**Kick-off: drone-placed de-icing robot for overhead lines**

Our customer is a grid operator that clears glaze from its conductors each winter. It will run the robots with its own crews and repair them in its own depots. A drone sets the robot on a line, it clears one span, and the drone moves it past fittings. We expect to build 120 a year, at a works cost of about 9,000 dollars each.

**What it must do**
- Run on stranded aluminium conductors of 8 to 30 mm, and clear a 10 mm thick coat of glaze from the common 16 mm one. Nothing may mark the strands.
- Travel at 1.2 m/s or more on cleared line, and climb 45 degrees near the towers.
- Work three hours on a charge at a mean draw of 150 W. Crews swap the energy store in the field without tools.
- Work at -30 °C in rain and falling ice, on a live line.
- Show the ground crew the line ahead and the place where the ice breaks.

**The drone**
- It lifts 20 kg at most, and may pull at 2 g and 15 degrees off plumb.
- It picks up and releases with a 16 mm round bar lying along the line, held to within 50 mm sideways. The bar can carry magnets where we ask for them.

**Handling**
- The robot stands by itself on the ground and fits a transport box 500 mm wide, 450 mm long and 1,000 mm high.
- If the radio link or main power fails, it must stay on the line and hold its place. The drone must still be able to fetch it.
- Worn parts must be replaceable in the operator's depot.

Processes and suppliers are open.

## Design

## What the ice and the slope ask

A 10 mm coat on a 16 mm line has a section of π(18² - 8²) = 817 mm². Melting it at 1.2 m/s would take about 0.9 kg/s × 334 kJ/kg = 300 kW, against a budget of 150 W. The ice must therefore be split and peeled, with the drive supplying the push.

I set the mass at 18 kg. A 45 degree slope then takes 18 × 9.81 × 0.71 = 125 N before any ice is cut.

## Gripping the line

Two driven wheels hang the robot on the conductor. Their polyurethane treads have a 90 degree groove, which seats every line from 8 to 30 mm.

Weight alone can't provide the grip. On the slope it presses the wheels down with 125 N, while the two ice blades push up with 144 N, so the robot would lift off. Two rollers therefore press from below with 300 N each. The wheels then carry 600 + 125 - 144 = 581 N, or 822 N on the groove's flanks, and the full 220 N of pull needs a friction of 0.27.

A roller at a fixed height would suit one diameter only. Each roller sits on a free arm pressed by a torsion spring: 62° × 0.276 N m/° over a 57 mm lever gives 300 N. The arm can give 27 degrees; the 10 mm coat takes 24.

A push rod turns each clamp shaft through a 28 mm lever. At the end of the arm's travel the spring makes 24.6 N m, which asks 1,020 N at the rod's 24 mm moment arm, and 1,110 N at the 22 mm left on the thinnest line. The bought rod gives 1,200 N, and its self-locking screw holds without power. The swing uses 39.7 of its 40 mm stroke, so there is almost nothing to spare: the tolerances of rod, lever and posts have to be added up before release, and a longer stroke chosen if they pass 0.3 mm.

The right clamp's roller works in front and the left one's behind, so that each wheel has a roller near it.

## Breaking the coat without cutting strands

A hardened 420 steel gouge floats at each end, so the robot works both ways. Its V edge stands 1.2 mm off the bare flanks, and two springs press it down with 72 N. It moves 6 mm down into the ice and 10 mm up. Two narrow feeler wheels behind the edge carry it on the cleared line. Spacers set them for the conductor's diameter; those fitted suit 16 mm.

The rollers split what hangs below. Each has a polyurethane tyre with a crown of 8 mm radius, so that no metal of the roller bears on the strands. Hardened spike rings on both faces break the ice beside the line and clear the bare line by at least 2 mm.

Stopping from 1.5 m/s within 10 mm puts 18 × 1.5² / 2 / 0.01 = 2,000 N on a blade. Its shank backs on to a 6061 holder screwed between the cheeks.

## Driving the wheels

A motor, gearhead and brake together are 121 mm long. On the end of an axle they would make the body about 90 mm wider. They lie across the robot between the wheels instead, and a 15 mm toothed belt takes each to its axle.

- **Torque:** 0.64 N m × 7 × 0.92 = 4.1 N m per wheel. At the 37.3 mm running radius that is 220 N for both. A 30 mm line runs at 42.3 mm and gets 195 N, leaving 70 N for ice and rolling drag on the steepest slope.
- **Speed:** 2,700 rpm / 7 gives 1.5 m/s on a 16 mm line and 1.4 m/s on an 8 mm one.
- **Belt:** 4.1 N m on a 19.1 mm pitch radius pulls 215 N. An idler on an eccentric tensions it.
- **Holding:** the 1 N m spring brakes hold 330 N on a 30 mm line, against 125 N.

Each axle runs in two sealed 6002 bearings. One bearing draws out with the axle, and the wheel drops out below.

## A frame for 120 a year

A cast housing would need patterns or dies, and every change would reopen them. The cost aim favours laser-cut 6061 plate: 3 mm end plates, deck and side trusses, and a 6 mm spine. Parts with bearing seats or complex joints are milled, such as the 10 mm cheeks and the corner posts. Spring dowels bring the three bushes of each clamp shaft into line.

The end plates' bare 3 mm edges would rub the strands as the robot is set down. Acetal liners on their outer faces therefore stand at least 1 mm proud of slot and funnel. In the slot they clear the blade by 0.4 mm, so that it still drops out below.

The grey ASA cover is vacuum formed with 3 degrees of draft, then routed. An injection mould at perhaps 50,000 dollars would add 83 dollars to each of five years' robots. Belt guards and battery caps are printed in PA12, which needs no tooling.

## Legs that carry the batteries

The legs spread at 30 degrees to 420 mm across the feet. They are welded from 15 mm 6061 tube, plug on to tangs and are held by toggle latches.

Batteries on the deck would sit about 61 mm above the line. On the legs they hang about 235 mm below it, and the 2.8 kg of cells alone lowers the centre of mass by 2.8 × 296 / 18 = 46 mm. Each pack slides on to a lopsided rail, one way only, and locks with a pull-ring plunger.

## Meeting the drone

Two hooks on 15 mm posts take the bar. The hooks' noses and a horn form one 30 degree ramp from 34 to 145 mm out, so a bar aimed at its middle may miss by 55 mm. Sprung gates close behind the bar. One servo opens both by cords, needing about 0.29 N m against 0.4 N m rated.

At 2 g and 15 degrees off plumb, each hook takes 180 N. The side pull of 47 N and the hook's 21 mm offset from the post together bend the mast foot's tang to about 105 MPa at its bolt hole, which 7075-T6, yielding at about 500 MPa, carries even if the hole's notch triples it.

## Power, cables and a lost link

Two 21.6 V, 12 Ah packs hold 518 Wh. Each feeds one drive, so packs of unlike charge are never joined. The two boards sit in sealed aluminium boxes against rain and the line's field. A wire brush bonds the frame to the conductor. Cables cross above the slot, most of them through the cheeks.

Without a link the brakes set and the clamps stay shut. Reed switches in the hooks sense the drone's magnets. On the line, the boards open the clamps only with the bar in both hooks, from a small reserve battery if both packs are dead.

## Building and servicing it

Cheeks, blade holders, spine and deck go together first, then wheels, boxes and the finished clamps. End frames, blades and trusses follow, then motors and belts, electronics, cover, mast, legs and packs.

For service the mast comes off by its two lower bolts, the cords' snap links and one plug. The cover then lifts once the earthing eye and five screws are out. A tread change also means removing the electronics box beside the axle, so it is depot work.

## Check against the brief

- **Mass, 20 kg:** not shown yet. The 18 kg is the figure I set, and the cameras, guides and sensors still to come add to it; the parts' masses have to be added up, and the robot is to be weighed.
- **Transport box:** met as drawn, at 420 × 368 × 864 mm; the splice sensors may add no more than 82 mm to the length.
- **Lines of 8 to 30 mm:** met by the geometry, but the feeler spacers must be changed to suit. On thin lines this setting needs a trial on each conductor.
- **10 mm of glaze:** the arm's travel allows it; the breaking is to be tested on an iced span.
- **No marks on strands:** expected to be missed. Each steel feeler rim presses a flank with 72 / √2 = 51 N, and I estimate that it flattens a strand by some 0.005 mm. The blades' edges can also rub the strands as the robot is set down, if the line is bare and off centre. Strands must be inspected after the first trial. Before release, the feeler rims must become acetal, and the blades must stay up until acetal guides have centred the line. The rims' width, and how far they then sink into thin glaze, have to be worked out for the 51 N plus what the chip on the blade's 30 degree bevel adds, 220 / 2 / tan 30° = 190 N on each flank at rated torque, and up to 580 / 2 / tan 30° = 500 N at the motors' 10 N m peak on the thinnest line.
- **1.2 m/s:** met at the packs' nominal 21.6 V, with 1.4 m/s on the thinnest line; missed there with nearly empty packs, as 18 V gives 1.4 × 18 / 21.6 = 1.17 m/s. The packs' cut-off must be set above 18.6 V or the gear ratio lowered, and the speed then tested.
- **45 degrees:** met for motor force, with 195 N against 125 N on the thickest line; friction on wet line is to be tested.
- **Three hours:** met at 150 W, 518 / 150 = 3.5 h. The real draw in ice and the packs' capacity in the cold are to be tested.
- **-30 °C, rain and live line:** to be tested. The packs have heaters, and the bearing grease and roller tyres are chosen for -40 °C.
- **Views for the crew:** missed in part. One camera looks ahead and one watches the rear roller. Running forwards, the crew sees the line ahead but not the front blade and roller, where the ice breaks; running backwards, it sees the roller but hardly the rear blade, and not the line ahead. Before release, a second pair of cameras must look back and at the front blade and roller, and the present roller camera must take in the rear blade, with a switch for the direction of travel, as the radio takes only two. Their places and angles of view have still to be worked out.
- **Drone pull:** the mast foot bears it by calculation; the whole mast is to be proof-loaded.
- **50 mm aim:** met by the geometry, with 55 mm.
- **Lost link or power:** provided for; to be tested.
- **Standing, pack swap and depot repair:** met as drawn. The feet touch the ground over 394 × 330 mm under a nearly symmetrical body, a pull ring and a bayonet plug free each pack by hand, and treads, tyres, blades and feelers come off by screws.
- **Cost:** not costed; bought parts, machining and assembly must be priced against the 9,000 dollars before release. Laser-cut plate, shared tube, bought drives and the formed cover serve it.

One more limit remains: the blade would cut a splice, so the operator must stop short of it and have the robot lifted across. A cut splice can drop a live conductor, so before release a metal sensor ahead of each blade must find the sleeve through the ice and stop the robot. The transport box leaves it less than 50 mm ahead of the edge, while the brakes' 375 N on a 16 mm line need 18 × 1.5² / 2 / 375 = 0.054 m from full speed even on the level, so on uncleared line the speed must be held to what stops within the sensor's reach, on wet slopes too; that speed is still to be worked out. The model does not yet include any of the changes required before release: it still has steel feeler rims and only the two present cameras, and it lacks the acetal guides, a means of holding the blades up and the splice sensors.

design.py (build123d, millimetres) builds the pieces and their assembly, and ends with product, the parts list, where each made piece names the folder of its shop programs. Its other words: bodies: what moves as one, the first standing still; joins: how the copies of a body hold; joints: a tree, each at 0 in the pose drawn; stops: copies that meet at the end of a range; loops: pins that close a linkage; couples: gears, screws, belts and cables; followers: pushed along until they touch; springs: their two ends; cables: drawn only; order: each copy with the way it comes from, and how far; show: about six seconds of the product at work; stands: false if it is held, hung or bolted down; mounted: what a wall, door or bench holds; yearly: how many are made in a year; spec: the ratings, loads, sizes and flows of such a product; drives: what moves each axis; tools: tool points with their payload. Part 1 of 4:

FILE: design.py
"""Drone-placed de-icing robot for overhead lines.

x runs across the line, y along it (the nose is at -y), z up. Heights named _H are measured from the line's axis.
"""

import math

from build123d import *


# ---- Line
LINE_Z, LINE_D, LINE_AHEAD, LINE_BEHIND = 415, 16, 700, 600

# ---- Threads: pitch, clearance hole, countersunk head
PITCH = {3: 0.5, 4: 0.7, 5: 0.8, 6: 1.0, 8: 1.25}
CLEAR = {3: 3.4, 4: 4.5, 5: 5.5}
SUNK = {3: 6.8, 4: 9.1}
LEAD_IN = 0.4

# ---- Frame
HALF_L, PLATE_T, PLATE_X, PLATE_TOP_H = 165, 3, 82, 100
SLOT_X, SLOT_TOP_H, FUNNEL_H = 30, 23, -147
TUBE, TUBE_WALL = 15, 1.5
POST_IN, POST_OUT, POST_TOP_H = 60, 80, 52
POST_Y = HALF_L - TUBE / 2
SCREW_ROWS = (45, 26, -3, -31, -90)
POST_SCREWS = [(x, h) for x in (64, 76) for h in SCREW_ROWS]
WINDOW_X, WINDOW_H, WINDOW_W, WINDOW_TALL = 53, 76, 46, 38
TRUSS_H, TRUSS_TALL, TRUSS_TAIL, TRUSS_PITCH, TRUSS_BAR = -120, 48, 22, 42, 4
TRUSS_SCREW_H = (TRUSS_H - 16, TRUSS_H + 16)
GUIDE_Y, GUIDE_T, GUIDE_TIP = -22, 6, (72, -172)
GUIDE_SCREW_X = (44, 68)
LINER_T, LINER_X, LINER_SCREWS = 3, 27, [(36, 4), (36, -60), (36, -125)]
DECK_H, DECK_T, DECK_X, DECK_Y, BRIDGE_Y = 18, 3, 108, 158.5, 53
DECK_TOP = DECK_H + DECK_T
CHEEK_IN, CHEEK_T, CHEEK_TOP_H, CHEEK_SHOULDER_Y = 26, 10, 97, 155.5
CHEEK_X, CHEEK_OUT = CHEEK_IN + CHEEK_T / 2, CHEEK_IN + CHEEK_T
DECK_SCREW_Y, SPINE_SCREW_Y = (-135, -62, 62, 135), (-108, -78, 78, 108)
SPINE_T, SPINE_FRONT, SPINE_REAR = 6, -132, 144
SPINE_TOP = CHEEK_TOP_H + SPINE_T
CROSSING_Y, CROSSING_H, FEED_WAY = 61, 87, 11  # cable ways through the cheeks
TWIN_WAY, TWIN_HOLE, PACK_WAY, ROD_WAY, PACK_LEAD_D = (88, 53), 15, (86, 51.5), (91.5, 56), 7  # a pack's lead and a push rod's cable pass the deck together
DECK_WAY, GROMMET_HOLE = (73.5, -2), 12  # the roller camera's lead on the right, the reserve's on the left; the largest plug, an XT30, is 11.4 across its corners
EARTH_AT = (92, 72)  # the earth strap's own screw in the cheek
DEFLECTOR_SCREWS = [(-14, 42), (14, 42)]
DOWEL_D, DOWEL_L, DOWEL_DEPTH = 2.5, 8, 6  # they bring the three bushes of each clamp shaft into line
POST_DOWELS, CHEEK_DOWEL_H, DECK_DOWEL_Y, GUIDE_DOWEL_X = [(70, 35.5), (70, -62)], 35.5, (-45, 45), (52, 76)

# ---- Travel drive: 2700 rpm at 21.6 V, through 7:1 to a running diameter of 75, gives 1.5 m/s
WHEEL_Y, AXLE_H, AXLE_D = 100, 43, 15
WHEEL_R, WHEEL_HALF, HUB_R, TREAD_HALF, SQUEEZE = 45, 23, 25, 15, 0.3  # a 30 mm line clears the discs by 2
GROOVE_APEX = AXLE_H - LINE_D / 2 * math.sqrt(2) + 0.1
RUNNING_R = AXLE_H - LINE_D / 2 / math.sqrt(2)
BEARING_OD, BEARING_W, BEARING_X, BEARING_RING = 32, 9, 25.5, 20.4  # 6002
BEARING_SHOULDER, DISC_NOSE_D = BEARING_OD - 4, 18.5  # on the pulley's side; both bores are H7, since the cold shrinks the cheeks on to the rings. The discs' noses bear on the inner rings
RETAINER_R, RETAINER_D, RETAINER_T, RETAINER_SINK = 20, 12, 1, 1.4  # two washers keep the other bearing in its H7 bore
PULLEY_X = BEARING_X + BEARING_W
PULLEY_TEETH, BELT_PITCH, BELT_W, BELT_BACK, BELT_CENTRES, PULLEY_L, PULLEY_BORE = 24, 5, 15, 1.7, 74.5, 28, 12
IDLER_TEETH, IDLER_W, IDLER_BORE, IDLER_RACE, IDLER_DROP = 20, 17, 12, 14.5, 9.3  # so far under the line of centres, it makes the belt's way 270 long
PULLEY_R, IDLER_R = [teeth * BELT_PITCH / math.pi / 2 - 0.57 for teeth in (PULLEY_TEETH, IDLER_TEETH)]  # HTD 5M tip circles
BELT_X = PULLEY_X + 10.5
WHEEL_KEY, PULLEY_KEY = (5, 32, 3), (4, 18, 2.5)  # DIN 6885: width, length, depth in the shaft
PULLEY_KEY_X = PULLEY_X + PULLEY_L / 2
MOTOR_H, GEAR_RATIO, MOTOR_RPM = 61, 7, 2700
MOTOR_Y = WHEEL_Y - math.sqrt(BELT_CENTRES**2 - (MOTOR_H - AXLE_H) ** 2)
GEARHEAD_D, GEARHEAD_L, MOTOR_D, MOTOR_L, BRAKE_D, BRAKE_L = 52, 63, 60, 36, 38, 22
PILOT_D, PILOT_L, HUB_WAY = 32, 3, 22
PILOT_SEAT, PILOT_DEPTH = PILOT_D + 0.05, PILOT_L + 0.5
BELT_RISE = math.asin((MOTOR_H - AXLE_H) / BELT_CENTRES)
IDLER_AT = (IDLER_DROP * math.sin(BELT_RISE) - (WHEEL_Y + MOTOR_Y) / 2, (AXLE_H + MOTOR_H) / 2 - IDLER_DROP * math.cos(BELT_RISE))
THROW, ECCENTRIC_FLATS, ECCENTRIC_HEAD, ECCENTRIC_BORE = 2.2, 17, 5, 5.2  # drawn in mid range: a quarter turn slackens the belt by 0.6 mm, or takes up 0.8
IDLER_SCREW = (IDLER_AT[0] - THROW * math.cos(BELT_RISE), IDLER_AT[1] - THROW * math.sin(BELT_RISE))
IDLER_X = BELT_X + (BELT_W - IDLER_W) / 2
IDLER_STAND = IDLER_X - CHEEK_OUT
HOOD_R, HOOD_WALL, HOOD_X, HOOD_HEM, HOOD_BOSS, HOOD_SCREWS = 22.5, 2, (42, 71.5), 25, 10, [(-86, 76), (-18, 30)]  # the belt guard
SADDLE_X, SADDLE_L, SADDLE_Y, DROP_Y, DROP_H = 52, 6, 97, 131, 58.5  # where it holds the right pack's lead
MOTOR_SCREWS = [(20 * math.cos(math.radians(a)), 20 * math.sin(math.radians(a))) for a in (45, 135, 225, 315)]

# ---- Clamps
PIVOT_X, PIVOT_H, SHAFT_D, BUSH_D, CLAMP_OPEN, CLAMP_HARD = 57, -20, 12, 14, 85, -6
SHAFT_GROUND = SHAFT_D - 0.08  # 11.96 over its chrome
ROLLER_X, ROLLER_Y, ROLLER_R, ROLLER_HALF, BARREL_R = 4, 62, 25, 13, 20
CROWN_X, CROWN_R, CROWN_FILLET = -0.5, 8, 2  # the tyre's round rib, which cracks the ice under the line and runs on the bare strands
TYRE_WALL, TYRE_STRETCH, TYRE_LEAD = 2, 0.6, 0.8  # the stretch lifts the crown by 0.5, and the line presses it in as far
CROWN_Z, TYRE_SHOULDER_R = ROLLER_X - CROWN_X, BARREL_R - TYRE_STRETCH + TYRE_WALL
SPIKE_R, SPIKE_ROOT, SPIKE_T, SPIKES, RING_SCREW_R = 26, 21, 2, 20, 16.5  # lines of 8 to 30 mm clear the spikes by 2 at least
ROLLER_DROP = -LINE_D / 2 - ROLLER_R - PIVOT_H
ROLLER_OD, ROLLER_BEARING_W, ROLLER_AXLE_D, ROLLER_RING, SPACER_L = 26, 8, 10, 15.1, 10  # 6000
SHOULDER_L, SHOULDER_THREAD, SHIM_T = 40, 13, 1
ROLLER_SEAT, ROLLER_RIB, SPACER_BORE = ROLLER_OD - 0.01, ROLLER_OD - 4, ROLLER_AXLE_D + 0.2  # seat K7
ARM_W, HUB, ARM_TAIL, ARM_BOTTOM, EAR_T, SIDE_PLAY = 26, 11, 24, -27, 10, 0.2
ARM_FOLLOW, ARM_GIVE = -9, 27  # the roller rises 9 degrees over its place on the bare line, and gives 27: a 10 mm coat asks 24, a 30 mm sleeve 17
ARM_NOSE = ROLLER_X + ROLLER_HALF + SPACER_L - PIVOT_X
COIL_WIRE, COIL_R, COILS, COIL_L, COIL_LEG = 6, 24, 5.5, 41, 10  # 0.276 N m a degree: 300 N on the roller and 710 in the push rod; at the end of the give, 430 and 1020
ARM_LEG_ANGLE, LEG_HOLE, SLEEVE_D, SLEEVE_BORE = -45, 6.2, 38, 12.2
YOKE_LEG_ANGLE = (ARM_LEG_ANGLE - 360 * COILS) % 360
ARM_LEG, YOKE_LEG = [(COIL_R * math.cos(math.radians(a)), COIL_R * math.sin(math.radians(a))) for a in (ARM_LEG_ANGLE, YOKE_LEG_ANGLE)]
COIL_Y = ARM_W / 2 + SIDE_PLAY
YOKE_Y = COIL_Y + COIL_L + SIDE_PLAY + EAR_T / 2
ARM_PIN_R, ARM_PIN_D, ARM_PIN_L, ARM_PIN_OUT, ARM_PIN_SLOT = 20, 6, 20, 8, 6.1  # it hangs under the shaft, and runs in the arm stop's slot
EAR_Y = ARM_W / 2 + SIDE_PLAY + EAR_T / 2
LEVER_R, LEVER_ANGLE, LEVER_T, CROSS_PIN_D, ROD_PIN_D = 28, -45, 10, 4, 8
ROD_Y, ROD_FOOT, FOOT_SHANK_D, LUG_HALF, FORK_HALF = -132, (49, -152), 12, 6, 10
LEVER_TIP = (LEVER_R * math.cos(math.radians(LEVER_ANGLE)), LEVER_R * math.sin(math.radians(LEVER_ANGLE)))
ROD_HEAD = (PIVOT_X + LEVER_TIP[0], PIVOT_H + LEVER_TIP[1])
ROD_L = math.dist(ROD_FOOT, ROD_HEAD)
ROD_LEAN = math.degrees(math.atan2(ROD_HEAD[0] - ROD_FOOT[0], ROD_HEAD[1] - ROD_FOOT[1]))
CLIP_D, CLIP_T, CLIP_GROOVE = 6, 0.7, 0.8  # DIN 6799

# ---- Cutter
BLADE_GAP, BLADE_HALF, BLADE_T, BLADE_PLAY, BLADE_SCREW_H = 1.2, 11, 6, 0.1, 49
BLADE_FALL, BLADE_RISE, BLADE_PIN_D, BLADE_PIN_L = 6, 10, 8, 10  # it floats: down into the ice that the wheels stand on, and up by what a 30 mm sleeve asks
BLADE_Y, BLADE_TOP = HALF_L - 0.3, BLADE_SCREW_H + BLADE_FALL + 9
BEAK_L, BEAK_WALL, BEAK_X, BEAK_ANGLE, BEAK_ROOT, BEAK_FILLET = 16, 5, 25, 30, 3.5, 0.5
EDGE_LAND, CLEARANCE_ANGLE = 0.2, 4  # the sole falls away behind the edge, so that nothing else of the blade bears on the ice
SOLE_TILT = math.degrees(math.atan(math.sqrt(2) * math.tan(math.radians(CLEARANCE_ANGLE))))
HEEL_L, HEEL_X, HEEL_TOP, HEEL_OFF = 13, 15, 23.5, 5
FEELER_R, FEELER_RIM, FEELER_HUB_R, FEELER_LIP, FEELER_Y = 8.5, 1, 6, 0.8, 149.5  # the narrow rims sink 1.7 mm into glaze of 10 MPa, which is more than the gap
FEELER_OD, FEELER_W, FEELER_RING, FEELER_SPACER, FEELER_THREAD = 9, 4, 5.6, 3, 5.2  # 684; other spacers set the wheels along the flanks, for lines of 8 to 30 mm
FEELER_SEAT, FEELER_SHOULDER = FEELER_OD - 0.01, FEELER_OD - 1.2  # N7
RECESS_D, RECESS_DEPTH, RECESS_FILLET, HEEL_SPACER = 13, 2, 0.5, 5  # a recess in each face of the heel takes the wheel's hub on lines under 12 mm
RECESS_FLOOR = -HEEL_SPACER - FEELER_W / 2
FEELER_AXIS, HEEL_FACE = LINE_D / 2 + FEELER_R, RECESS_FLOOR + RECESS_DEPTH
BLADE_SPRING_X, BLADE_SPRING_Y, BLADE_SPRING_D, BLADE_SPRING_H, BLADE_SPRING_FITTED = 9.5, 152.8, 8, 22, 38  # 72 N on each blade; 48 at the bottom, 112 at the top
HOLDER_BACK, HOLDER_T, HOLDER_TALL, HOLDER_SCREW_Y = 147, 16, 30, 151.5
HOLDER_GROOVE, HOLDER_WEB = 2 * (BLADE_HALF + BLADE_PLAY), BLADE_Y - BLADE_T - BLADE_PLAY - HOLDER_BACK
HOLDER_SCREW_H = (BLADE_SCREW_H - 11, BLADE_SCREW_H + 11)
BRUSH_T, BRUSH_SCREWS = 0.8, [(-14, 6), (14, 6)]

# ---- Cover: the inside of the formed shell, as half widths and heights
COVER_T, COVER_DRAFT = 2, 3
COVER_X, COVER_Y, SHOULDER_H, ROOF_X, ROOF_H = 111, 161, 67, 81, 98
PLATFORM, POD, HUMP = (0, 6, 75, 145), (60, 14, 32, 100), (0, 63, 45, 43)  # middle x, y; half width, length
POD_FACET, STEP_R = (18, 40), 11  # each pod's front outer corner is cut off by so much across and along
HEM_H, POD_H, HUMP_H = DECK_H + 0.5, 113, 123  # the hem clears the side panels
COVER_SCREWS = [(x, y) for x in (-18, 18) for y in (SPINE_FRONT + 8, SPINE_REAR - 7)]
ANTENNA_AT, WHIP_AT, STOP_AT, SWITCH_AT, VENT_AT = (-18, -149), (-80, -42), (-73, 30), (66, -8), (45, 108)
MAST_WAY, MAST_HOLE = (30, 90), 8  # the hook switches' leads
NOSE_SCREW, CHEEK_NOSE_H, GROUND_T = (CHEEK_X, ANTENNA_AT[1]), CHEEK_TOP_H - 2, 1
PANEL_X, PANEL_T, PANEL_RETURN, PANEL_REAR = 99, 1.5, 15, 168
PANEL_FRONT_H, PANEL_REAR_H = (-45, -82), (8, -24)
BEND_K = 0.38

# ---- Mast
MAST_Y, MAST_TOP_H, FOOT_TALL, FOOT_X, FOOT_Y, FOOT_SCREW_X, TANG_L = 88, 385, 27, 20, 10, 12, 40
FOOT_SIDE, FOOT_SLOPE, TANG_LEAD, WING_SCREW_Z, LUG_T = 12, 30, 0.8, 16, 2
PEDESTAL_T = HUMP_H - SPINE_TOP
TANG = TUBE - 2 * TUBE_WALL - 0.3
STRIP_H, STRIP_W, STRIP_T = (160, 374), 20, 2
HOOK_IN, HOOK_OUT, HOOK_CENTRE = 13, 29, (21, 34.5)
REED_D, REED_L = 4, 10  # a switch in each crown, which the magnet in the drone's bar closes
REED_AT = (HOOK_CENTRE[0], HOOK_CENTRE[1] + (HOOK_IN + HOOK_OUT) / 2)
NOSE_Z, RAMP_ANGLE, HORN_PROUD = 2, 30, 0.4  # one ramp leads the drone's bar from the horn's tip over the hook's nose into the throat
GATE_Z, GATE_T, GATE_W, GATE_TAIL, GATE_TIP, GATE_OPEN, GATE_STAND = 6.5, 2, 6, 18, 30, 65, 10.5  # the tip swings past a 16 mm lifting bar
GATE_WIRE, GATE_COIL_D = 1.2, 11  # 87 N mm shut, which is 3 N at the tip, and 181 open
STOP_PIN_D, STOP_PIN_L, GATE_STOP, SPRING_LEG, SPRING_HOLE = 4, 24, (-3.5, 13), 10, 1.5  # from the gate's pivot
SPUR_L = math.hypot(*GATE_STOP)
SPUR_ANGLE = math.degrees(math.atan2(GATE_STOP[1], GATE_STOP[0]) + math.asin((GATE_W + STOP_PIN_D) / 2 / SPUR_L))
GATE_Y = -TANG / 2 - GATE_STAND - 0.1
HORN_T, HORN_ROOT_X, HORN_TIP_X, HORN_TIP_Y, HORN_SCREWS = 2, 55, 145, 35, [(43.5, 6), (43.5, 26)]
HORN_ROOT_Y = MAST_Y + TANG / 2 + HORN_T
SERVO_Y, SERVO_H, SERVO_SCREWS, DRUM_R = 45, SPINE_TOP + 5, [(3, 32), (3, 72)], 6
SPLINE_R, SPLINE_L, SPLINE_PLAY, DRUM_L, DRUM_RIM, DRUM_GROOVE = (2.96, 2.66), 3, 0.04, 8, 9, (2, 6)
CORD_DROP, EYELET_HOLE, EYELET_L = FOOT_Y + 6, 6, 3.5
FRONT_CORD, REAR_CORD = [(-GATE_TAIL, y - CORD_DROP) for y in (-MAST_Y, MAST_Y)]

# ---- Legs: n is outward from the outer face, s is up along the strut from the foot
LEG_ANGLE, FEET_X, JOINT_S, BATTERY_S, KEEPER_S, PLUG_T = 30, 210, 212, 175, 234, 2
FOOT_Z = TUBE * math.sin(math.radians(LEG_ANGLE))
LATCH_STUD_S, LATCH_STUD_L, PLUG_SCREW_S = (149, 159), 21, (6, 13)  # the studs pass the strut below the battery bar's weld
KEEPER_D, KEEPER_LIP, KEEPER_TALL, BAIL_WIRE = 6.5, 10.5, 6, 2
LEG_TANG_L, JOINT_MITRE = 28, 15  # a leg that is turned inside out stands 4 mm off, and its latches don't reach

# ---- Batteries
CASE_N, CASE_S, CASE_L, CASE_WALL, CAP_L, CAP_WALL, GASKET_T = 70, 50, 190, 2, 19, 3, 1
RAIL_T, RAIL_NECK, RAIL_HEAD, RAIL_STEP, RAIL_PLAY, RAIL_SCREW_Y = 7, 14, (9, 12), 2.5, 0.3, (-70, 0, 70)  # the head is lopsided, so a pack goes on one way only
LOCK_Y, LOCK_PIN_D, LOCK_NOTCH, LOCK_DEPTH, LOCK_RAMP = 78, 3, 3.4, 3, 30
RAIL_ACCESS = 8.5  # the rail screws' heads go through one wall of the bar and clamp the other
CASE_RIB, CASE_RIB_PITCH = 1.5, 15.5
CASE_MID = RAIL_T + RAIL_PLAY + CASE_N / 2
BOSS_R = 3.4
CAP_SCREWS = [(i * (CASE_N / 2 - BOSS_R), j * (CASE_S / 2 - BOSS_R)) for i in (-1, 1) for j in (-1, 1)]
GASKET_SET = 0.85 * GASKET_T
CAP_Y = CASE_L / 2 + GASKET_SET
PACK_STOP_Y, RAIL_TAIL = CAP_Y + CAP_L + 3.6, CAP_Y + CAP_L + 9
DOME_W, DOME_TALL, DOME_WALL, SOCKET_D, SOCKET_DEPTH, PLUG_L = 54, 24, 2.5, 22, 12, 18
SOCKET_AT = (7.5, CAP_L - DOME_W / 2)

# ---- Electronics
BOX_AT, BOX_X, BOX_Y, BOX_TALL, BOX_WALL, LID_T = (72, 104), 64, 84, 30, 2.5, 3
LID_SCREWS = [(i * (BOX_X / 2 - 4), j * (BOX_Y / 2 - 4)) for i in (-1, 1) for j in (-1, 1)]
BOX_SCREWS, BOX_THREAD = [(20, -33), (-24, 35)], 4.2  # blind, so that no hole passes the seal
BOARD_X, BOARD_Y, BOARD_T, BOARD_H, LEDGE = 57, 77, 1.6, 7.5, (8.5, 28.5)  # the board lies on a ledge in each corner
BOARD_SCREWS = [(i * 13, j * 33) for i in (-1, 1) for j in (-1, 1)]
PORTS = [(i * 22, y) for i in (-1, 1) for y in (-22.5, -7.5, 7.5, 22.5)]  # a socket on the board under each hole in the lid
PORT_CABLES = {0: (3, 3), 1: (5, 5), 2: (3, 4), 3: (3, 4), 4: (3, 3), 5: (3, 5), 6: (4, 5), 7: (3, 3)}  # diameters at the control box and at the power box
DRIVE_AT, DRIVE_SIZE = (90, -49), (30, 60, 26)
RADIO_AT, RADIO_SIZE = (90, -119), (30, 40, 22)
RESERVE_AT, RESERVE_SIZE, RESERVE_EAR = (-60, 14), (54, 46, 26), 3.5
SERRATED_T = 0.6  # DIN 6798 washers, pressed flat
CAMERA_H, CAMERA_EAR_Y, CAMERA_EAR_H = WINDOW_H + 2, 122, (70, 86)
ROLLER_CAMERA_SCREWS = [(50, ROLLER_Y - 12), (66, ROLLER_Y - 12)]

X, Y, Z = Vector(1, 0, 0), Vector(0, 1, 0), Vector(0, 0, 1)
STANDING = (Align.CENTER, Align.CENTER, Align.MIN)


# ======================================================================== features


def outline(*corners):
    """A polygon; a third number rounds that corner."""
    with BuildSketch() as shape:
        Polygon(*[c[:2] for c in corners], align=None)
        for x, y, radius in (c for c in corners if len(c) == 3):
            fillet(shape.vertices().sort_by_distance((x, y, 0))[0], radius)
    return shape.sketch


def mirrored(half):
    """The corners of a symmetric outline, from those of its right half."""
    return [*half, *[(-x, *rest) for x, *rest in reversed(half) if x]]


def light(corners, inset, radius):
    """A window between the bars of a lattice, from the bars' centre lines."""
    with BuildSketch() as shape:
        Polygon(*corners, align=None)
        offset(amount=-inset, kind=Kind.INTERSECTION)
        fillet(shape.vertices(), radius)
    return shape.sketch


def rounds(centres, d):
    """Round holes in the open sketch."""
    with Locations(*centres):
        Circle(d / 2, mode=Mode.SUBTRACT)


def rod(starts, way, d, length, mode=Mode.ADD):
    with Locations(*[Plane(origin=p, z_dir=way) for p in starts]):
        Cylinder(d / 2, length, align=STANDING, mode=mode)


def block(x, y, z, mode=Mode.ADD):
    with Locations((x[0], y[0], z[0])):
        Box(x[1] - x[0], y[1] - y[0], z[1] - z[0], align=Align.MIN, mode=mode)


def countersink(mouths, way, d, across):
    with Locations(*[Plane(origin=p, z_dir=way) for p in mouths]):
        Cone(across / 2, d / 2, (across - d) / 2, align=STANDING, mode=Mode.SUBTRACT)


def bore(mouths, way, d, depth, mouth=None):
    """Holes from each mouth along way, countersunk to the diameter mouth."""
    rod(mouths, way, d, depth, Mode.SUBTRACT)
    if mouth:
        countersink(mouths, way, d, mouth)


def seat(mouths, way, d, depth):
    """A reamed or bored seat with its lead-in."""
    bore(mouths, way, d, depth, d + 2 * LEAD_IN)


def tap(mouths, way, size, depth):
    """A blind thread, drilled three pitches deeper."""
    bore(mouths, way, size, depth)
    bore(mouths, way, size - PITCH[size], depth + 3 * PITCH[size])


def turned(*profile):
    """Revolves an (r, z) outline about z."""
    with BuildSketch(Plane.XZ) as section:
        add(outline(*profile))
    revolve(section.sketch, Axis.Z)


def keyseat(key, shaft_d, z):
    width, length, depth = key
    with BuildSketch(Plane.YZ.offset(shaft_d / 2 - depth)) as slot:
        with Locations((0, z)):
            SlotOverall(length, width, rotation=90)
    extrude(slot.sketch, depth, mode=Mode.SUBTRACT)


def allowance(angle, t):
    """Flat length of a bend with an inside radius of one thickness."""
    return math.radians(angle) * t * (1 + BEND_K)


def fold(flat, t, bends):
    """Folds a flat blank upward about lines along y; bends are (x, angle), and the face at x = 0 stays."""
    pieces = []
    for side in (1, -1):
        place, start = Location(), 0
        for x, angle in [*sorted((side * x, a) for x, a in bends if side * x > 0), (1000, 0)]:
            length = allowance(angle, t)
            end = x - length / 2
            strip = flat & Face.make_rect(end - start, 1000, Plane((side * (start + end) / 2, 0, 0)))
            pieces += [place * Solid.extrude(face, Z * t) for face in strip.faces()]
            if angle:
                edge = strip.edges().filter_by(Axis.Y).sort_by(Axis.X)[-1 if side > 0 else 0]
                hinge = Axis((side * end, 0, 2 * t), Y * -side)
                pieces.append(place * Solid.revolve(Face.extrude(edge, Z * t), angle, hinge))
                place *= Pos(hinge.position) * Rot(0, -side * angle, 0) * Pos(-hinge.position) * Pos(-side * length, 0, 0)
            start = end + length
    return pieces


def on_leg(n, s):
    """x and height over the line of a point of the right leg."""
    a = math.radians(LEG_ANGLE)
    return FEET_X + n * math.cos(a) - s * math.sin(a), FOOT_Z - LINE_Z + n * math.sin(a) + s * math.cos(a)


def mitre_s(n):
    """Where the leg's joint crosses its face n."""
    return JOINT_S + (n + TUBE / 2) * math.tan(math.radians(JOINT_MITRE))


def vee_h(off):
    """The apex of a V like the treads', whose flanks stand off the bare line. Lines of all sizes lie in the same V."""
    return (LINE_D / 2 + off) * math.sqrt(2)


def vee(off, radius):
    """The room under that V, as x and height."""
    return outline(*mirrored([(0, vee_h(off), radius), (50, vee_h(off) - 50)]))


def on_flank(n, s):
    """x and height of a point n from the line's axis, square to the V's right flank, and s down along it."""
    return (n + s) / math.sqrt(2), (n - s) / math.sqrt(2)


def knee(n, x):
    """Where the leg's face n meets the upright at x."""
    a = math.radians(LEG_ANGLE)
    return on_leg(n, (FEET_X + n * math.cos(a) - x) / math.sin(a))


# ======================================================================== frame


END_LINER_X, END_LINER_SCREWS = 29, [(36, -2), (36, -75), (36, -146.5), on_leg(-TUBE / 2, 259)]  # the blade drops out past the liners


def make_end_plate():
    cross_x, cross_y, cross_h, gable = 28, 21, WINDOW_H + 1.5, vee_h(BLADE_GAP + BEAK_WALL) + BLADE_RISE + 1.5
    cross = [(-cross_x, cross_h - cross_y), (cross_x, cross_h - cross_y), (cross_x, cross_h + cross_y), (-cross_x, cross_h + cross_y)]
    with BuildPart() as plate:
        with BuildSketch():
            add(outline(*mirrored([
                (0, gable, 2), (gable - SLOT_TOP_H, SLOT_TOP_H, 2),  # room for the blade
                (SLOT_X - 4, SLOT_TOP_H - 2, 4), (SLOT_X, SLOT_TOP_H - 10, 6), (SLOT_X, FUNNEL_H, 6), (69, -190, 20),
                (*on_leg(-TUBE - 1, 247), 2), (*on_leg(0, 247), 2), (*knee(0, POST_OUT), 10), (POST_OUT, SCREW_ROWS[-1] - 5, 3), (PLATE_X, SCREW_ROWS[-1] - 1, 3),
                (PLATE_X, POST_TOP_H, 3), (POST_OUT, POST_TOP_H + 4, 3), (POST_OUT, PLATE_TOP_H, 6)])))
            for side in (-1, 1):
                with Locations((side * WINDOW_X, WINDOW_H)):
                    RectangleRounded(WINDOW_W, WINDOW_TALL, 3, mode=Mode.SUBTRACT)
                for x, h, width, tall in ((50, -17, 12, 24), (51.5, -65, 15, 46), (49, -121, 22, 45)):
                    with Locations((side * x, h)):
                        RectangleRounded(width, tall, 2, mode=Mode.SUBTRACT)
                add(outline((side * 47, -153, 2), (side * 61, -153, 2), (side * 61, -170, 2)), mode=Mode.SUBTRACT)
                rounds([(side * x, h) for x, h in POST_SCREWS] + [(side * CHEEK_X, h) for h in SCREW_ROWS[:2]], CLEAR[3])
                rounds([(side * x, h) for x, h in (*POST_DOWELS, (CHEEK_X, CHEEK_DOWEL_H))], DOWEL_D)
                rounds([(side * x, h) for x, h in END_LINER_SCREWS], 3)
            for a, b in zip(cross, cross[1:] + cross[:1]):
                add(light([a, b, (0, cross_h)], 3, 3), mode=Mode.SUBTRACT)
            rounds([(0, BLADE_SCREW_H)], 14.5)
        extrude(amount=PLATE_T)
    return plate.part


TANG_STEP, TANG_END_S = (TUBE - TANG) / 2, JOINT_S - LEG_TANG_L


def tang_step():
    """What is milled off both faces of a corner post to leave the tang; its upper edge is the leg's seat."""
    return outline(*[(*on_leg(n, s), 7) for n, s in ((12, mitre_s(12)), (-TUBE - 12, mitre_s(-TUBE - 12)), (-TUBE - 12, TANG_END_S - 8), (12, TANG_END_S - 8))])


def make_corner_post():
    """Upright, knee and the square tang for the leg in one, with lugs for the clamp shaft and the push rod; the same at all four corners."""
    face, (foot_x, foot_h) = -TUBE / 2, ROD_FOOT
    inner, outer = [[on_leg(n, mitre_s(n) + 2 + TANG_STEP), (*on_leg(n + step, mitre_s(n) + 2), 4.5), on_leg(n + step, TANG_END_S)] for n, step in ((-TUBE, TANG_STEP), (0, -TANG_STEP))]
    with BuildPart() as post:
        with BuildSketch(Plane.XZ):
            add(outline(
                (POST_IN, POST_TOP_H, 2), (POST_IN, PIVOT_H + 16, 5), (PIVOT_X - 12, PIVOT_H + 9, 7), (PIVOT_X - 12, PIVOT_H - 9, 7), (POST_IN, PIVOT_H - 18, 5),
                (POST_IN, foot_h + 10, 5), (foot_x - 10, foot_h + 10, 8), (foot_x - 10, foot_h - 5, 6), (*knee(-TUBE, POST_IN + 4), 20),
                *inner, *reversed(outer), (*knee(0, POST_OUT), 20), (POST_OUT, POST_TOP_H, 2)))
            rounds([*POST_SCREWS, on_leg(-TUBE / 2, KEEPER_S)], 3)
            rounds(POST_DOWELS, DOWEL_D)
            rounds(END_LINER_SCREWS[-1:], CLEAR[3])  # room behind the end plate for the screw's end
        extrude(amount=TUBE / 2, both=True)
        for side in (-1, 1):
            extrude(Plane.XZ.offset(side * TUBE / 2) * tang_step(), TANG_STEP, dir=Y * side, mode=Mode.SUBTRACT)
        tip_x, tip_h = on_leg(-TUBE / 2, TANG_END_S)
        chamfer(post.faces().sort_by_distance((tip_x, 0, tip_h))[0].edges(), TANG_LEAD)
        for (x, h), d in (((PIVOT_X, PIVOT_H), BUSH_D), (ROD_FOOT, FOOT_SHANK_D)):
            seat([(x, face, h)], Y, d, TUBE)
            countersink([(x, -face, h)], -Y, d, d + 2 * LEAD_IN)
        tap([(POST_OUT, 0, h) for h in (*PANEL_FRONT_H, *PANEL_REAR_H, *TRUSS_SCREW_H)], -X, 3, 9)
    return post.part


def make_side_truss():
    rise, half = TRUSS_TALL / 2 - 3, TRUSS_PITCH / 2
    with BuildPart() as truss:
        with BuildSketch():
            with Locations((TRUSS_TAIL / 2, 0)):
                RectangleRounded(2 * HALF_L + TRUSS_TAIL, TRUSS_TALL, 3)
            for step in range(-5, 8):
                y = GUIDE_Y + step * half
                base, apex = (rise, 0) if step % 2 else (0, rise)
                for row in (-1, 1) if step else ():
                    add(light([(y - half, row * base), (y + half, row * base), (y, row * apex)], TRUSS_BAR / 2, 1.5), mode=Mode.SUBTRACT)
            rounds([(y, h - TRUSS_H) for y in (-POST_Y, GUIDE_Y, POST_Y) for h in TRUSS_SCREW_H], CLEAR[3])
        extrude(amount=PLATE_T)
    return truss.part


def make_guide_plate():
    """Funnels the line up into the slot, and carries the middle of the clamp shaft."""
    tip_x, tip_h = GUIDE_TIP
    with BuildPart() as plate:
        with BuildSketch():
            add(outline((SLOT_X, DECK_H, 2), (SLOT_X, FUNNEL_H + 7, 8), (tip_x + 2, tip_h - 2, 3), (tip_x + 2, TRUSS_H - TRUSS_TALL / 2 + 2, 3),
                        (POST_OUT, TRUSS_H - TRUSS_TALL / 2 + 3, 1), (POST_OUT, DECK_H, 2)))
            for h in (-62, -112):
                with Locations((54, h)):
                    RectangleRounded(22, 40, 6, mode=Mode.SUBTRACT)
            rounds(LINER_SCREWS, 3)
        extrude(amount=GUIDE_T / 2, both=True)
        seat([(PIVOT_X, PIVOT_H, GUIDE_T / 2)], -Z, BUSH_D, GUIDE_T)
        tap([(x, DECK_H, 0) for x in GUIDE_SCREW_X], -Y, 3, 8)
        bore([(x, DECK_H, 0) for x in GUIDE_DOWEL_X], -Y, DOWEL_D, DOWEL_DEPTH)
        tap([(POST_OUT, h, 0) for h in TRUSS_SCREW_H], -X, 3, 8)
    return plate.part


def make_slot_liner():
    with BuildPart() as liner:
        with BuildSketch():
            add(outline((LINER_X, DECK_H - 4, 2), (LINER_X, FUNNEL_H + 6, 10), (62, -168, 2), (68, -160, 2), (42, FUNNEL_H + 10, 6), (42, DECK_H - 4, 2)))
            rounds(LINER_SCREWS, CLEAR[3])
        extrude(amount=LINER_T)
    return liner.part


def make_end_liner():
    """Keeps the line off the end plate's edges, from the blade down to the leg."""
    with BuildPart() as liner:
        with BuildSketch():
            add(outline((END_LINER_X, 8, 2), (END_LINER_X, -154, 8), (*on_leg(-TUBE, 240), 1), (79, -183, 3), (41, -141, 6), (41, 8, 2)))
            rounds(END_LINER_SCREWS, CLEAR[3])
        extrude(amount=LINER_T / 2, both=True)
    return liner.part


def ears(at, size):
    """The two fixing holes of a boxed unit."""
    return [(at[0], at[1] + side * (size[1] / 2 + 4)) for side in (-1, 1)]


def half_turn(points):
    """Points of the right side, and their like on the left."""
    return [*points, *[(-x, -y) for x, y in points]]


RESERVE_SCREWS = ears(RESERVE_AT, RESERVE_SIZE)
DECK_TAPS = half_turn([*ears(DRIVE_AT, DRIVE_SIZE), *ears(RADIO_AT, RADIO_SIZE), *DEFLECTOR_SCREWS]) + BRUSH_SCREWS + RESERVE_SCREWS
CHEEK_DOWELS, GUIDE_DOWELS = half_turn([(CHEEK_X, y) for y in DECK_DOWEL_Y]), [(side * x, GUIDE_Y) for side in (1, -1) for x in GUIDE_DOWEL_X]
BOX_HOLES = half_turn([(BOX_AT[0] + x, BOX_AT[1] + y) for x, y in BOX_SCREWS])


def make_deck():
    with BuildPart() as deck:
        with BuildSketch():
            RectangleRounded(2 * DECK_X, 2 * DECK_Y, 5)
            RectangleRounded(2 * POST_IN - 1, 2 * HALF_L - 1, 2)  # it closes in round the posts, to keep ice and fingers from the belts
            with GridLocations(POST_IN + POST_OUT, 2 * HALF_L, 2, 2):
                Rectangle(POST_OUT - POST_IN + 1, 2 * TUBE + 1, mode=Mode.SUBTRACT)
            with Locations((0, BRIDGE_Y + 60), (0, -BRIDGE_Y - 60)):
                RectangleRounded(2 * CHEEK_IN, 120, 3, mode=Mode.SUBTRACT)
            rounds([(side * CHEEK_X, y) for side in (-1, 1) for y in DECK_SCREW_Y], CLEAR[4])
            rounds([(side * x, GUIDE_Y) for side in (-1, 1) for x in GUIDE_SCREW_X] + ROLLER_CAMERA_SCREWS + BOX_HOLES, CLEAR[3])
            rounds(half_turn([TWIN_WAY]), TWIN_HOLE)
            rounds(half_turn([DECK_WAY]), GROMMET_HOLE)
            rounds(CHEEK_DOWELS + GUIDE_DOWELS, DOWEL_D)
            rounds(DECK_TAPS, 3)
        extrude(amount=DECK_T)
    return deck.part


def make_ice_deflector():  # a tongue that keeps the wheel's groove clear
    with BuildPart() as deflector:
        with BuildSketch():
            add(outline(*mirrored([(22, 34, 3), (22, 59, 2), (9, 61, 2), (0, 74, 2)])))
            rounds(DEFLECTOR_SCREWS, CLEAR[3])
        extrude(amount=LINER_T)
    return deflector.part


def make_cheek():  # one wall of the wheel tunnel; its inner face is x = 0
    nose = [(HALF_L, DECK_TOP), (HALF_L, POST_TOP_H), (CHEEK_SHOULDER_Y, POST_TOP_H, 4), (CHEEK_SHOULDER_Y, CHEEK_NOSE_H, 4), (130, CHEEK_NOSE_H, 8), (124, CHEEK_TOP_H, 8)]
    with BuildPart() as cheek:
        with BuildSketch(Plane.YZ):
            add(outline(*mirrored(nose)))
            rounds([(-WHEEL_Y, AXLE_H)], BEARING_SHOULDER)
            rounds([(-MOTOR_Y, MOTOR_H)], HUB_WAY)
            rounds([(MOTOR_Y, MOTOR_H)], GEARHEAD_D + 1)  # the other motor passes here
            rounds([(u - MOTOR_Y, MOTOR_H + v) for u, v in MOTOR_SCREWS], CLEAR[5])
            rounds([(0, CROSSING_H)], FEED_WAY)
            rounds([IDLER_SCREW], 5)
            rounds([EARTH_AT], 4)
            rounds([(side * CAMERA_EAR_Y, h) for side in (-1, 1) for h in CAMERA_EAR_H] + HOOD_SCREWS, 3)
            with Locations((-CROSSING_Y, CROSSING_H), (CROSSING_Y, CROSSING_H)):
                SlotOverall(22, 10, mode=Mode.SUBTRACT)  # too low for a finger
        extrude(amount=CHEEK_T)
        seat([(0, -WHEEL_Y, AXLE_H)], X, BEARING_OD, PULLEY_X - CHEEK_IN + 0.1)
        seat([(CHEEK_T, WHEEL_Y, AXLE_H)], -X, BEARING_OD, CHEEK_T)  # the axle draws out this way with its bearing, and the wheel drops out below
        for d, depth in ((RETAINER_D + 0.6, RETAINER_SINK), (4, CHEEK_T)):
            bore([(CHEEK_T, WHEEL_Y + side * RETAINER_R, AXLE_H) for side in (-1, 1)], -X, d, depth)
        seat([(0, -MOTOR_Y, MOTOR_H)], X, PILOT_SEAT, PILOT_DEPTH)
        bore([(CHEEK_T, side * HOLDER_SCREW_Y, h) for side in (-1, 1) for h in HOLDER_SCREW_H], -X, CLEAR[4], CHEEK_T, SUNK[4])
        tap([(CHEEK_T / 2, y, DECK_TOP) for y in DECK_SCREW_Y], Z, 4, 9)
        tap([(CHEEK_T / 2, y, CHEEK_TOP_H) for y in SPINE_SCREW_Y], -Z, 4, 12)
        tap([(CHEEK_T / 2, NOSE_SCREW[1], CHEEK_NOSE_H)], -Z, 3, 8)
        bore([(CHEEK_T / 2, y, DECK_TOP) for y in DECK_DOWEL_Y], Z, DOWEL_D, DOWEL_DEPTH)
        for side in (-1, 1):
            tap([(CHEEK_T / 2, side * HALF_L, h) for h in SCREW_ROWS[:2]], Y * -side, 3, 8)
            bore([(CHEEK_T / 2, side * HALF_L, CHEEK_DOWEL_H)], Y * -side, DOWEL_D, DOWEL_DEPTH)
    return cheek.part


def make_spine():  # roof of the tunnel; it takes the lifting load from the mast
    with BuildPart() as spine:
        with BuildSketch():
            with Locations((0, (SPINE_FRONT + SPINE_REAR) / 2)):
                RectangleRounded(2 * CHEEK_OUT + 4, SPINE_REAR - SPINE_FRONT, 6)
            rounds([(i * FOOT_SCREW_X, j * MAST_Y) for i in (-1, 1) for j in (-1, 1)], CLEAR[5])
            rounds(COVER_SCREWS + SERVO_SCREWS, 3)
            rounds([FRONT_CORD], EYELET_HOLE)
            left, right, rear = -GATE_TAIL - 6.5, -GATE_TAIL + 6.5, SERVO_Y + 15  # a window, and the way of the front cord and the drum
            add(outline((left, -66, 10), (20, -66, 10), (20, 10, 10), (right, 10, 4), (right, rear, 4), (left, rear, 4)), mode=Mode.SUBTRACT)
        extrude(amount=SPINE_T)
        bore([(side * CHEEK_X, y, SPINE_T) for side in (-1, 1) for y in SPINE_SCREW_Y], -Z, CLEAR[4], SPINE_T, SUNK[4])
    return spine.part


# ======================================================================== travel drive

AXLE_END, AXLE_THREAD = PULLEY_X + PULLEY_L - 0.5, 13

def make_axle():
    """Bearings, discs and pulley slide on; the end screw clamps them all against the head."""
    r, small, c = AXLE_D / 2 - 0.005, PULLEY_BORE / 2 - 0.015, LEAD_IN
    with BuildPart() as axle:
        turned((0, -PULLEY_X - 3), (r + 2 - c, -PULLEY_X - 3), (r + 2, -PULLEY_X - 3 + c), (r + 2, -PULLEY_X), (r, -PULLEY_X),
               (r, PULLEY_X - 0.8 - c), (r - c, PULLEY_X - 0.8), (small, PULLEY_X - 0.8), (small, AXLE_END - c), (small - c, AXLE_END), (0, AXLE_END))
        keyseat(WHEEL_KEY, AXLE_D, 0)
        keyseat(PULLEY_KEY, PULLEY_BORE, PULLEY_KEY_X)
        tap([(0, 0, AXLE_END)], -Z, 5, AXLE_THREAD)
    return axle.part


DISC_KEYWAY = AXLE_D / 2 + 2.3


def make_wheel_disc():
    r, c, wall = AXLE_D / 2 + 0.015, LEAD_IN, TREAD_HALF - SQUEEZE
    with BuildPart() as disc:
        turned((r + c, 0), (HUB_R - 1, 0), (HUB_R, 1), (HUB_R, wall), (WHEEL_R - 1, wall), (WHEEL_R, wall + 1), (WHEEL_R, WHEEL_HALF - c),
               (WHEEL_R - c, WHEEL_HALF), (DISC_NOSE_D / 2, WHEEL_HALF), (DISC_NOSE_D / 2, BEARING_X), (r + c, BEARING_X), (r, BEARING_X - c), (r, c))
        block((0, DISC_KEYWAY), (-WHEEL_KEY[0] / 2, WHEEL_KEY[0] / 2), (0, BEARING_X), Mode.SUBTRACT)
    return disc.part


def make_tread():
    """Polyurethane ring whose 90 degree groove grips the flanks of lines from 8 to 30 mm."""
    lip, inside = WHEEL_R - GROOVE_APEX, HUB_R - 0.6
    with BuildPart() as tread:
        turned((inside + 1, -TREAD_HALF), (WHEEL_R, -TREAD_HALF), (WHEEL_R, -lip), (GROOVE_APEX, 0, 2.5), (WHEEL_R, lip), (WHEEL_R, TREAD_HALF),
               (inside + 1, TREAD_HALF), (inside, TREAD_HALF - 1), (inside, 1 - TREAD_HALF))
    return tread.part


def make_key(key):
    with BuildPart() as bar:
        with BuildSketch(Plane.YZ):
            SlotOverall(key[1], key[0], rotation=90)
        extrude(amount=key[0])
    return bar.part


def toothed(r, teeth):
    """The section of an HTD pulley."""
    with BuildSketch() as rim:
        Circle(r)
        with PolarLocations(r - 0.5, teeth):
            Circle(1.6, mode=Mode.SUBTRACT)
    return rim.sketch


def make_pulley(flanged):
    with BuildPart() as pulley:
        rod([(0, 0, 0)], Z, 20, 8)
        if flanged:
            rod([(0, 0, 8), (0, 0, PULLEY_L - 1.5)], Z, 42, 1.5)
        extrude(Plane.XY.offset(8) * toothed(PULLEY_R, PULLEY_TEETH), PULLEY_L - 8, dir=Z)
        seat([(0, 0, 0)], Z, PULLEY_BORE, PULLEY_L)
        block((0, PULLEY_BORE / 2 + 1.8), (-PULLEY_KEY[0] / 2, PULLEY_KEY[0] / 2), (0, PULLEY_L), Mode.SUBTRACT)
    return pulley.part


def make_idler():
    with BuildPart() as idler:
        extrude(Plane.XY.offset(0.5) * toothed(IDLER_R, IDLER_TEETH), IDLER_W - 1, dir=Z)
        bore([(0, 0, 0)], Z, IDLER_RACE + 0.1, IDLER_W)
    return idler.part


ECCENTRIC_L = IDLER_STAND + IDLER_W - 0.3


def make_eccentric():
    """Carries the idler, and is turned by its head to tension the belt. It ends short of the cheek, so its screw clamps head, race and spacer."""
    r, c = IDLER_BORE / 2 - 0.02, LEAD_IN
    with BuildPart() as eccentric:
        turned((0, -ECCENTRIC_L), (r - c, -ECCENTRIC_L), (r, c - ECCENTRIC_L), (r, 0), (0, 0))
        with BuildSketch():
            RegularPolygon(ECCENTRIC_FLATS / 2, 6, major_radius=False)
        extrude(amount=ECCENTRIC_HEAD)
        bore([(-THROW, 0, ECCENTRIC_HEAD)], -Z, ECCENTRIC_BORE, ECCENTRIC_HEAD + ECCENTRIC_L)
    return eccentric.part


BELT_WHEELS = [((-WHEEL_Y, AXLE_H), PULLEY_R), (IDLER_AT, IDLER_R), ((-MOTOR_Y, MOTOR_H), PULLEY_R)]


def belt_way(off):
    """The outline that runs anticlockwise round wheel pulley, idler and motor pulley, off their tips."""
    wheels = [(Vector(centre), r + off) for centre, r in BELT_WHEELS]
    spans = list(zip(wheels, wheels[1:] + wheels[:1]))
    normals = [math.degrees(math.atan2((b - a).Y, (b - a).X) - math.acos((ra - rb) / (b - a).length)) for (a, ra), (b, rb) in spans]
    with BuildSketch() as way:
        with BuildLine():
            arcs = [CenterArc(centre, r, before, (after - before) % 360) for (centre, r), before, after in zip(wheels, normals[-1:] + normals, normals)]
            for arc, following in zip(arcs, arcs[1:] + arcs[:1]):
                Line(arc @ 1, following @ 0)
        make_face()
    return way.sketch


def make_belt():
    with BuildPart() as belt:
        with BuildSketch(Plane.YZ):
            add(belt_way(BELT_BACK))
            add(belt_way(0), mode=Mode.SUBTRACT)
        extrude(amount=BELT_W)
    return belt.part


def hood(r):
    """An outline over both pulleys, open toward the deck."""
    with BuildSketch() as shape:
        SlotCenterPoint(((-WHEEL_Y - MOTOR_Y) / 2, (AXLE_H + MOTOR_H) / 2), (-MOTOR_Y, MOTOR_H), 2 * r)
        add(outline((-WHEEL_Y - r, 0), (r - MOTOR_Y, 0), (r - MOTOR_Y, MOTOR_H), (-WHEEL_Y - r, AXLE_H)))
        split(bisect_by=Plane((0, HOOD_HEM), z_dir=Y))
    return shape.sketch


def saddle(stem):
    """A clip that snaps round a pack's lead, on a stem toward -y."""
    r = PACK_LEAD_D / 2 + 0.05
    with BuildSketch() as clip:
        Circle(r + 1.8)
        Rectangle(4, stem, align=(Align.CENTER, Align.MAX))
        rounds([(0, 0)], 2 * r)
        add(outline(*mirrored([(0.75 * r, 0), (0.75 * r, r), (1.3 * r, 2 * r)])), mode=Mode.SUBTRACT)
    return clip.sketch


def make_belt_guard():
    """Covers belt, pulleys and idler, and holds the lead that passes over them."""
    start, end = HOOD_X
    (top_y, top_h), (low_y, low_h) = HOOD_SCREWS
    with BuildPart() as guard:
        extrude(Plane.YZ.offset(start) * hood(HOOD_R + HOOD_WALL), end - start, dir=X)
        extrude(Plane((SADDLE_X, SADDLE_L / 2 - SADDLE_Y, CROSSING_H), X, -Y) * saddle(CROSSING_H - AXLE_H), SADDLE_L, dir=-Y)
        extrude(Plane((SADDLE_X, -DROP_Y, DROP_H - SADDLE_L / 2), -X, Z) * saddle(DROP_Y - WHEEL_Y), SADDLE_L, dir=Z)
        rod([(CHEEK_OUT, top_y, top_h)], X, 8, HOOD_BOSS)
        block((start, CHEEK_OUT + HOOD_BOSS), (top_y - 4, top_y + 4), (AXLE_H, top_h))
        extrude(Plane.YZ.offset(start) * hood(HOOD_R), end - start - HOOD_WALL, dir=X, mode=Mode.SUBTRACT)
        rod([(CHEEK_OUT, low_y, low_h)], X, 9.5, end - CHEEK_OUT)
        bore([(end, low_y, low_h)], -X, 6.3, end - CHEEK_OUT - HOOD_BOSS)
        bore([(CHEEK_OUT, y, h) for y, h in HOOD_SCREWS], X, CLEAR[3], HOOD_BOSS)
    return guard.part


MOTOR_END = GEARHEAD_L + MOTOR_L + BRAKE_L


def make_drive_motor():
    """Gearhead, flat motor, brake and encoder; the flange face is z = 0."""
    with BuildPart() as motor:
        turned((0, -MOTOR_END), (BRAKE_D / 2, -MOTOR_END, 3), (BRAKE_D / 2, BRAKE_L - MOTOR_END), (MOTOR_D / 2, BRAKE_L - MOTOR_END, 2), (MOTOR_D / 2, -GEARHEAD_L),
               (GEARHEAD_D / 2, -GEARHEAD_L), (GEARHEAD_D / 2, -1), (GEARHEAD_D / 2 - 1, 0), (PILOT_D / 2 - 0.02, 0), (PILOT_D / 2 - 0.02, PILOT_L),
               (7.55, PILOT_L), (7.55, -20), (0, -20))
        bore([(u, v, 0) for u, v in MOTOR_SCREWS], -Z, 5, 12)
    return motor.part


def make_motor_shaft():
    shoulder, end = PULLEY_X - CHEEK_IN, AXLE_END - CHEEK_IN
    with BuildPart() as shaft:
        turned((0, -19.9), (7.5, -19.9), (7.5, shoulder), (PULLEY_BORE / 2, shoulder), (PULLEY_BORE / 2, end - LEAD_IN), (PULLEY_BORE / 2 - LEAD_IN, end), (0, end))
        keyseat(PULLEY_KEY, PULLEY_BORE, PULLEY_KEY_X - CHEEK_IN)
        bore([(0, 0, end)], -Z, 5, 13)
    return shaft.part


# ======================================================================== clamps


def make_clamp_shaft(side):
    r, end = SHAFT_GROUND / 2, HALF_L - 0.3
    with BuildPart() as shaft:
        turned((0, -end), (r - 1, -end), (r, 1 - end), (r, end - 1), (r - 1, end), (0, end))
        bore([(SHAFT_D / 2, 0, y) for y in (side * (ROLLER_Y - EAR_Y), side * (ROLLER_Y + YOKE_Y))], -X, CROSS_PIN_D, SHAFT_D)
        bore([(0, SHAFT_D / 2, ROD_Y)], -Y, CROSS_PIN_D, SHAFT_D)  # level, where the push rod bends the shaft least
    return shaft.part


def make_front_clamp_shaft():
    return make_clamp_shaft(-1)


def make_rear_clamp_shaft():
    return make_clamp_shaft(1)


def make_clamp_lever():
    with BuildPart() as lever:
        with BuildSketch(Plane.XZ):
            Circle(HUB)
            with Locations(Rot(0, 0, LEVER_ANGLE)):
                SlotCenterPoint((LEVER_R / 2, 0), (LEVER_R, 0), 15)
            fillet(vertices().sort_by_distance((LEVER_TIP[0] / 3, LEVER_TIP[1] / 3, 0))[:2], 6)
        extrude(amount=LEVER_T / 2, both=True)
        seat([(0, -LEVER_T / 2, 0)], Y, SHAFT_D, LEVER_T)
        seat([(LEVER_TIP[0], -LEVER_T / 2, LEVER_TIP[1])], Y, ROD_PIN_D, LEVER_T)
        bore([(-HUB, 0, 0)], X, CROSS_PIN_D, 2 * HUB + 5)
    return lever.part


def make_spring_yoke():
    """Pinned to the shaft, it winds the clamp spring, whose other leg presses the arm."""
    with BuildPart() as yoke:
        with BuildSketch(Plane.XZ):
            Circle(HUB)
            with Locations(Rot(0, 0, YOKE_LEG_ANGLE)):
                SlotCenterPoint((COIL_R / 2, 0), (COIL_R, 0), 14)
            fillet(vertices().sort_by_distance((YOKE_LEG[0] / 3, YOKE_LEG[1] / 3, 0))[:2], 6)
            rounds([YOKE_LEG], LEG_HOLE)
        extrude(amount=EAR_T / 2, both=True)
        seat([(0, -EAR_T / 2, 0)], Y, SHAFT_D, EAR_T)
        bore([(0, 0, -HUB)], Z, CROSS_PIN_D, 2 * HUB + 5)
    return yoke.part


def arm_pin_way(width):
    """The way of the arm's pin from one stop to the other."""
    with BuildSketch() as way:
        with BuildLine():
            arc = CenterArc((0, 0), ARM_PIN_R, ARM_FOLLOW - 90, ARM_GIVE - ARM_FOLLOW)
        SlotArc(arc, width)
    return way.sketch


def make_arm_stop():
    """Pinned to the shaft beside the arm. Its slot ends the arm's travel, and carries the spring's preload when the clamp is open."""
    with BuildPart() as stop:
        with BuildSketch(Plane.XZ):
            with Locations(Rot(0, 0, (ARM_FOLLOW + ARM_GIVE) / 2)):
                add(outline(*mirrored([(HUB, HUB, 10), (HUB + 4, -ARM_PIN_R - 7, 6)])))
            add(arm_pin_way(ARM_PIN_SLOT), mode=Mode.SUBTRACT)
        extrude(amount=EAR_T / 2, both=True)
        seat([(0, -EAR_T / 2, 0)], Y, SHAFT_D, EAR_T)
        bore([(0, 0, HUB + 1)], -Z, CROSS_PIN_D, HUB + 1 + ARM_PIN_R)
    return stop.part


def make_spring_sleeve():
    """The arbor that keeps the clamp spring's coils centred."""
    return make_ring(SLEEVE_BORE, SLEEVE_D, COIL_L)


def make_clamp_spring():
    with BuildPart() as spring:
        rod([(0, -COIL_Y, 0)], -Y, 2 * COIL_R + COIL_WIRE, COIL_L)
        bore([(0, -COIL_Y, 0)], -Y, 2 * COIL_R - COIL_WIRE, COIL_L)
        for (x, z), y, way in ((ARM_LEG, -COIL_Y, Y), (YOKE_LEG, -COIL_Y - COIL_L, -Y)):
            rod([(x, y, z)], way, COIL_WIRE - 0.02, COIL_LEG)
    return spring.part


def make_clamp_arm():
    with BuildPart() as arm:
        with BuildSketch(Plane.XZ):
            add(outline((ARM_NOSE, ROLLER_DROP - 9, 1), (-8, ARM_BOTTOM, 10), (ARM_TAIL, ARM_BOTTOM, 8), (ARM_TAIL, -10, 6), (8, HUB, 8), (-8, HUB, 8), (ARM_NOSE, ROLLER_DROP + 9, 1)))
            rounds([ARM_LEG], LEG_HOLE)
            rounds([(0, -ARM_PIN_R)], ARM_PIN_D)
        extrude(amount=ARM_W / 2, both=True)
        seat([(0, -ARM_W / 2, 0)], Y, BUSH_D, ARM_W)
        seat([(ARM_NOSE, 0, ROLLER_DROP)], X, ROLLER_AXLE_D, 4)
        tap([(ARM_NOSE, 0, ROLLER_DROP)], X, 8, 18)
    return arm.part


RING_SCREWS = [(RING_SCREW_R * math.cos(math.radians(a)), RING_SCREW_R * math.sin(math.radians(a))) for a in (0, 120, 240)]


def make_roller():
    """The pressing wheel's hub. Only its tyre touches the line."""
    r, rib, c = ROLLER_SEAT / 2, ROLLER_HALF - ROLLER_BEARING_W, LEAD_IN
    with BuildPart() as roller:
        turned((BARREL_R - TYRE_LEAD, -ROLLER_HALF), (BARREL_R, TYRE_LEAD - ROLLER_HALF), (BARREL_R, ROLLER_HALF - TYRE_LEAD),
               (BARREL_R - TYRE_LEAD, ROLLER_HALF), (r + c, ROLLER_HALF), (r, ROLLER_HALF - c), (r, rib), (ROLLER_RIB / 2, rib),
               (ROLLER_RIB / 2, -rib), (r, -rib), (r, c - ROLLER_HALF), (r + c, -ROLLER_HALF))
        for side in (-1, 1):
            tap([(x, y, side * ROLLER_HALF) for x, y in RING_SCREWS], Z * -side, 3, 7)
    return roller.part


def make_roller_tyre():
    """Polyurethane, stretched over the roller and nipped between the spike rings. Its crown cracks the shell that the blade has opened, but is too soft to dent a strand."""
    inside, half, c = BARREL_R - TYRE_STRETCH, ROLLER_HALF + SQUEEZE, TYRE_LEAD
    with BuildPart() as tyre:
        with BuildSketch(Plane.XZ):
            with Locations((ROLLER_R - CROWN_R, CROWN_Z)):
                Circle(CROWN_R)
            split(bisect_by=Plane.YZ.offset(TYRE_SHOULDER_R))
            add(outline((inside + c, -half), (TYRE_SHOULDER_R, -half), (TYRE_SHOULDER_R, half), (inside + c, half), (inside, half - c), (inside, c - half)))
            fillet(edges().filter_by(GeomType.CIRCLE).vertices().group_by(Axis.X)[0], CROWN_FILLET)
        revolve(axis=Axis.Z)
    return tyre.part


def make_spike_ring():
    """Cracks the ice beside the bare line, and keeps the bearing in."""
    step = 2 * math.pi / SPIKES
    tooth = ((-0.04, SPIKE_R), (0.04, SPIKE_R), (0.4, SPIKE_ROOT), (0.6, SPIKE_ROOT))
    with BuildPart() as ring:
        with BuildSketch():
            Polygon(*[(r * math.cos((k + f) * step), r * math.sin((k + f) * step)) for k in range(SPIKES) for f, r in tooth], align=None)
            rounds([(0, 0)], ROLLER_OD - 3)
            rounds(RING_SCREWS, CLEAR[3])
        extrude(amount=SPIKE_T)
    return ring.part


def make_roller_spacer():
    return make_ring(SPACER_BORE, 14, SPACER_L)


def clip_end(start):
    """The end of a push rod pin from start on: groove for the clip, and tip."""
    r = ROD_PIN_D / 2 - 0.025
    return [(r, start), (CLIP_D / 2, start), (CLIP_D / 2, start + CLIP_GROOVE), (r, start + CLIP_GROOVE), (r, start + 2.4), (r - 0.6, start + 3), (0, start + 3)]


FOOT_COLLAR = HALF_L - TUBE + ROD_Y - LUG_HALF - SIDE_PLAY
FOOT_CLIP, HEAD_CLIP = FOOT_COLLAR + 2 * (LUG_HALF + SIDE_PLAY), 2 * FORK_HALF + SIDE_PLAY
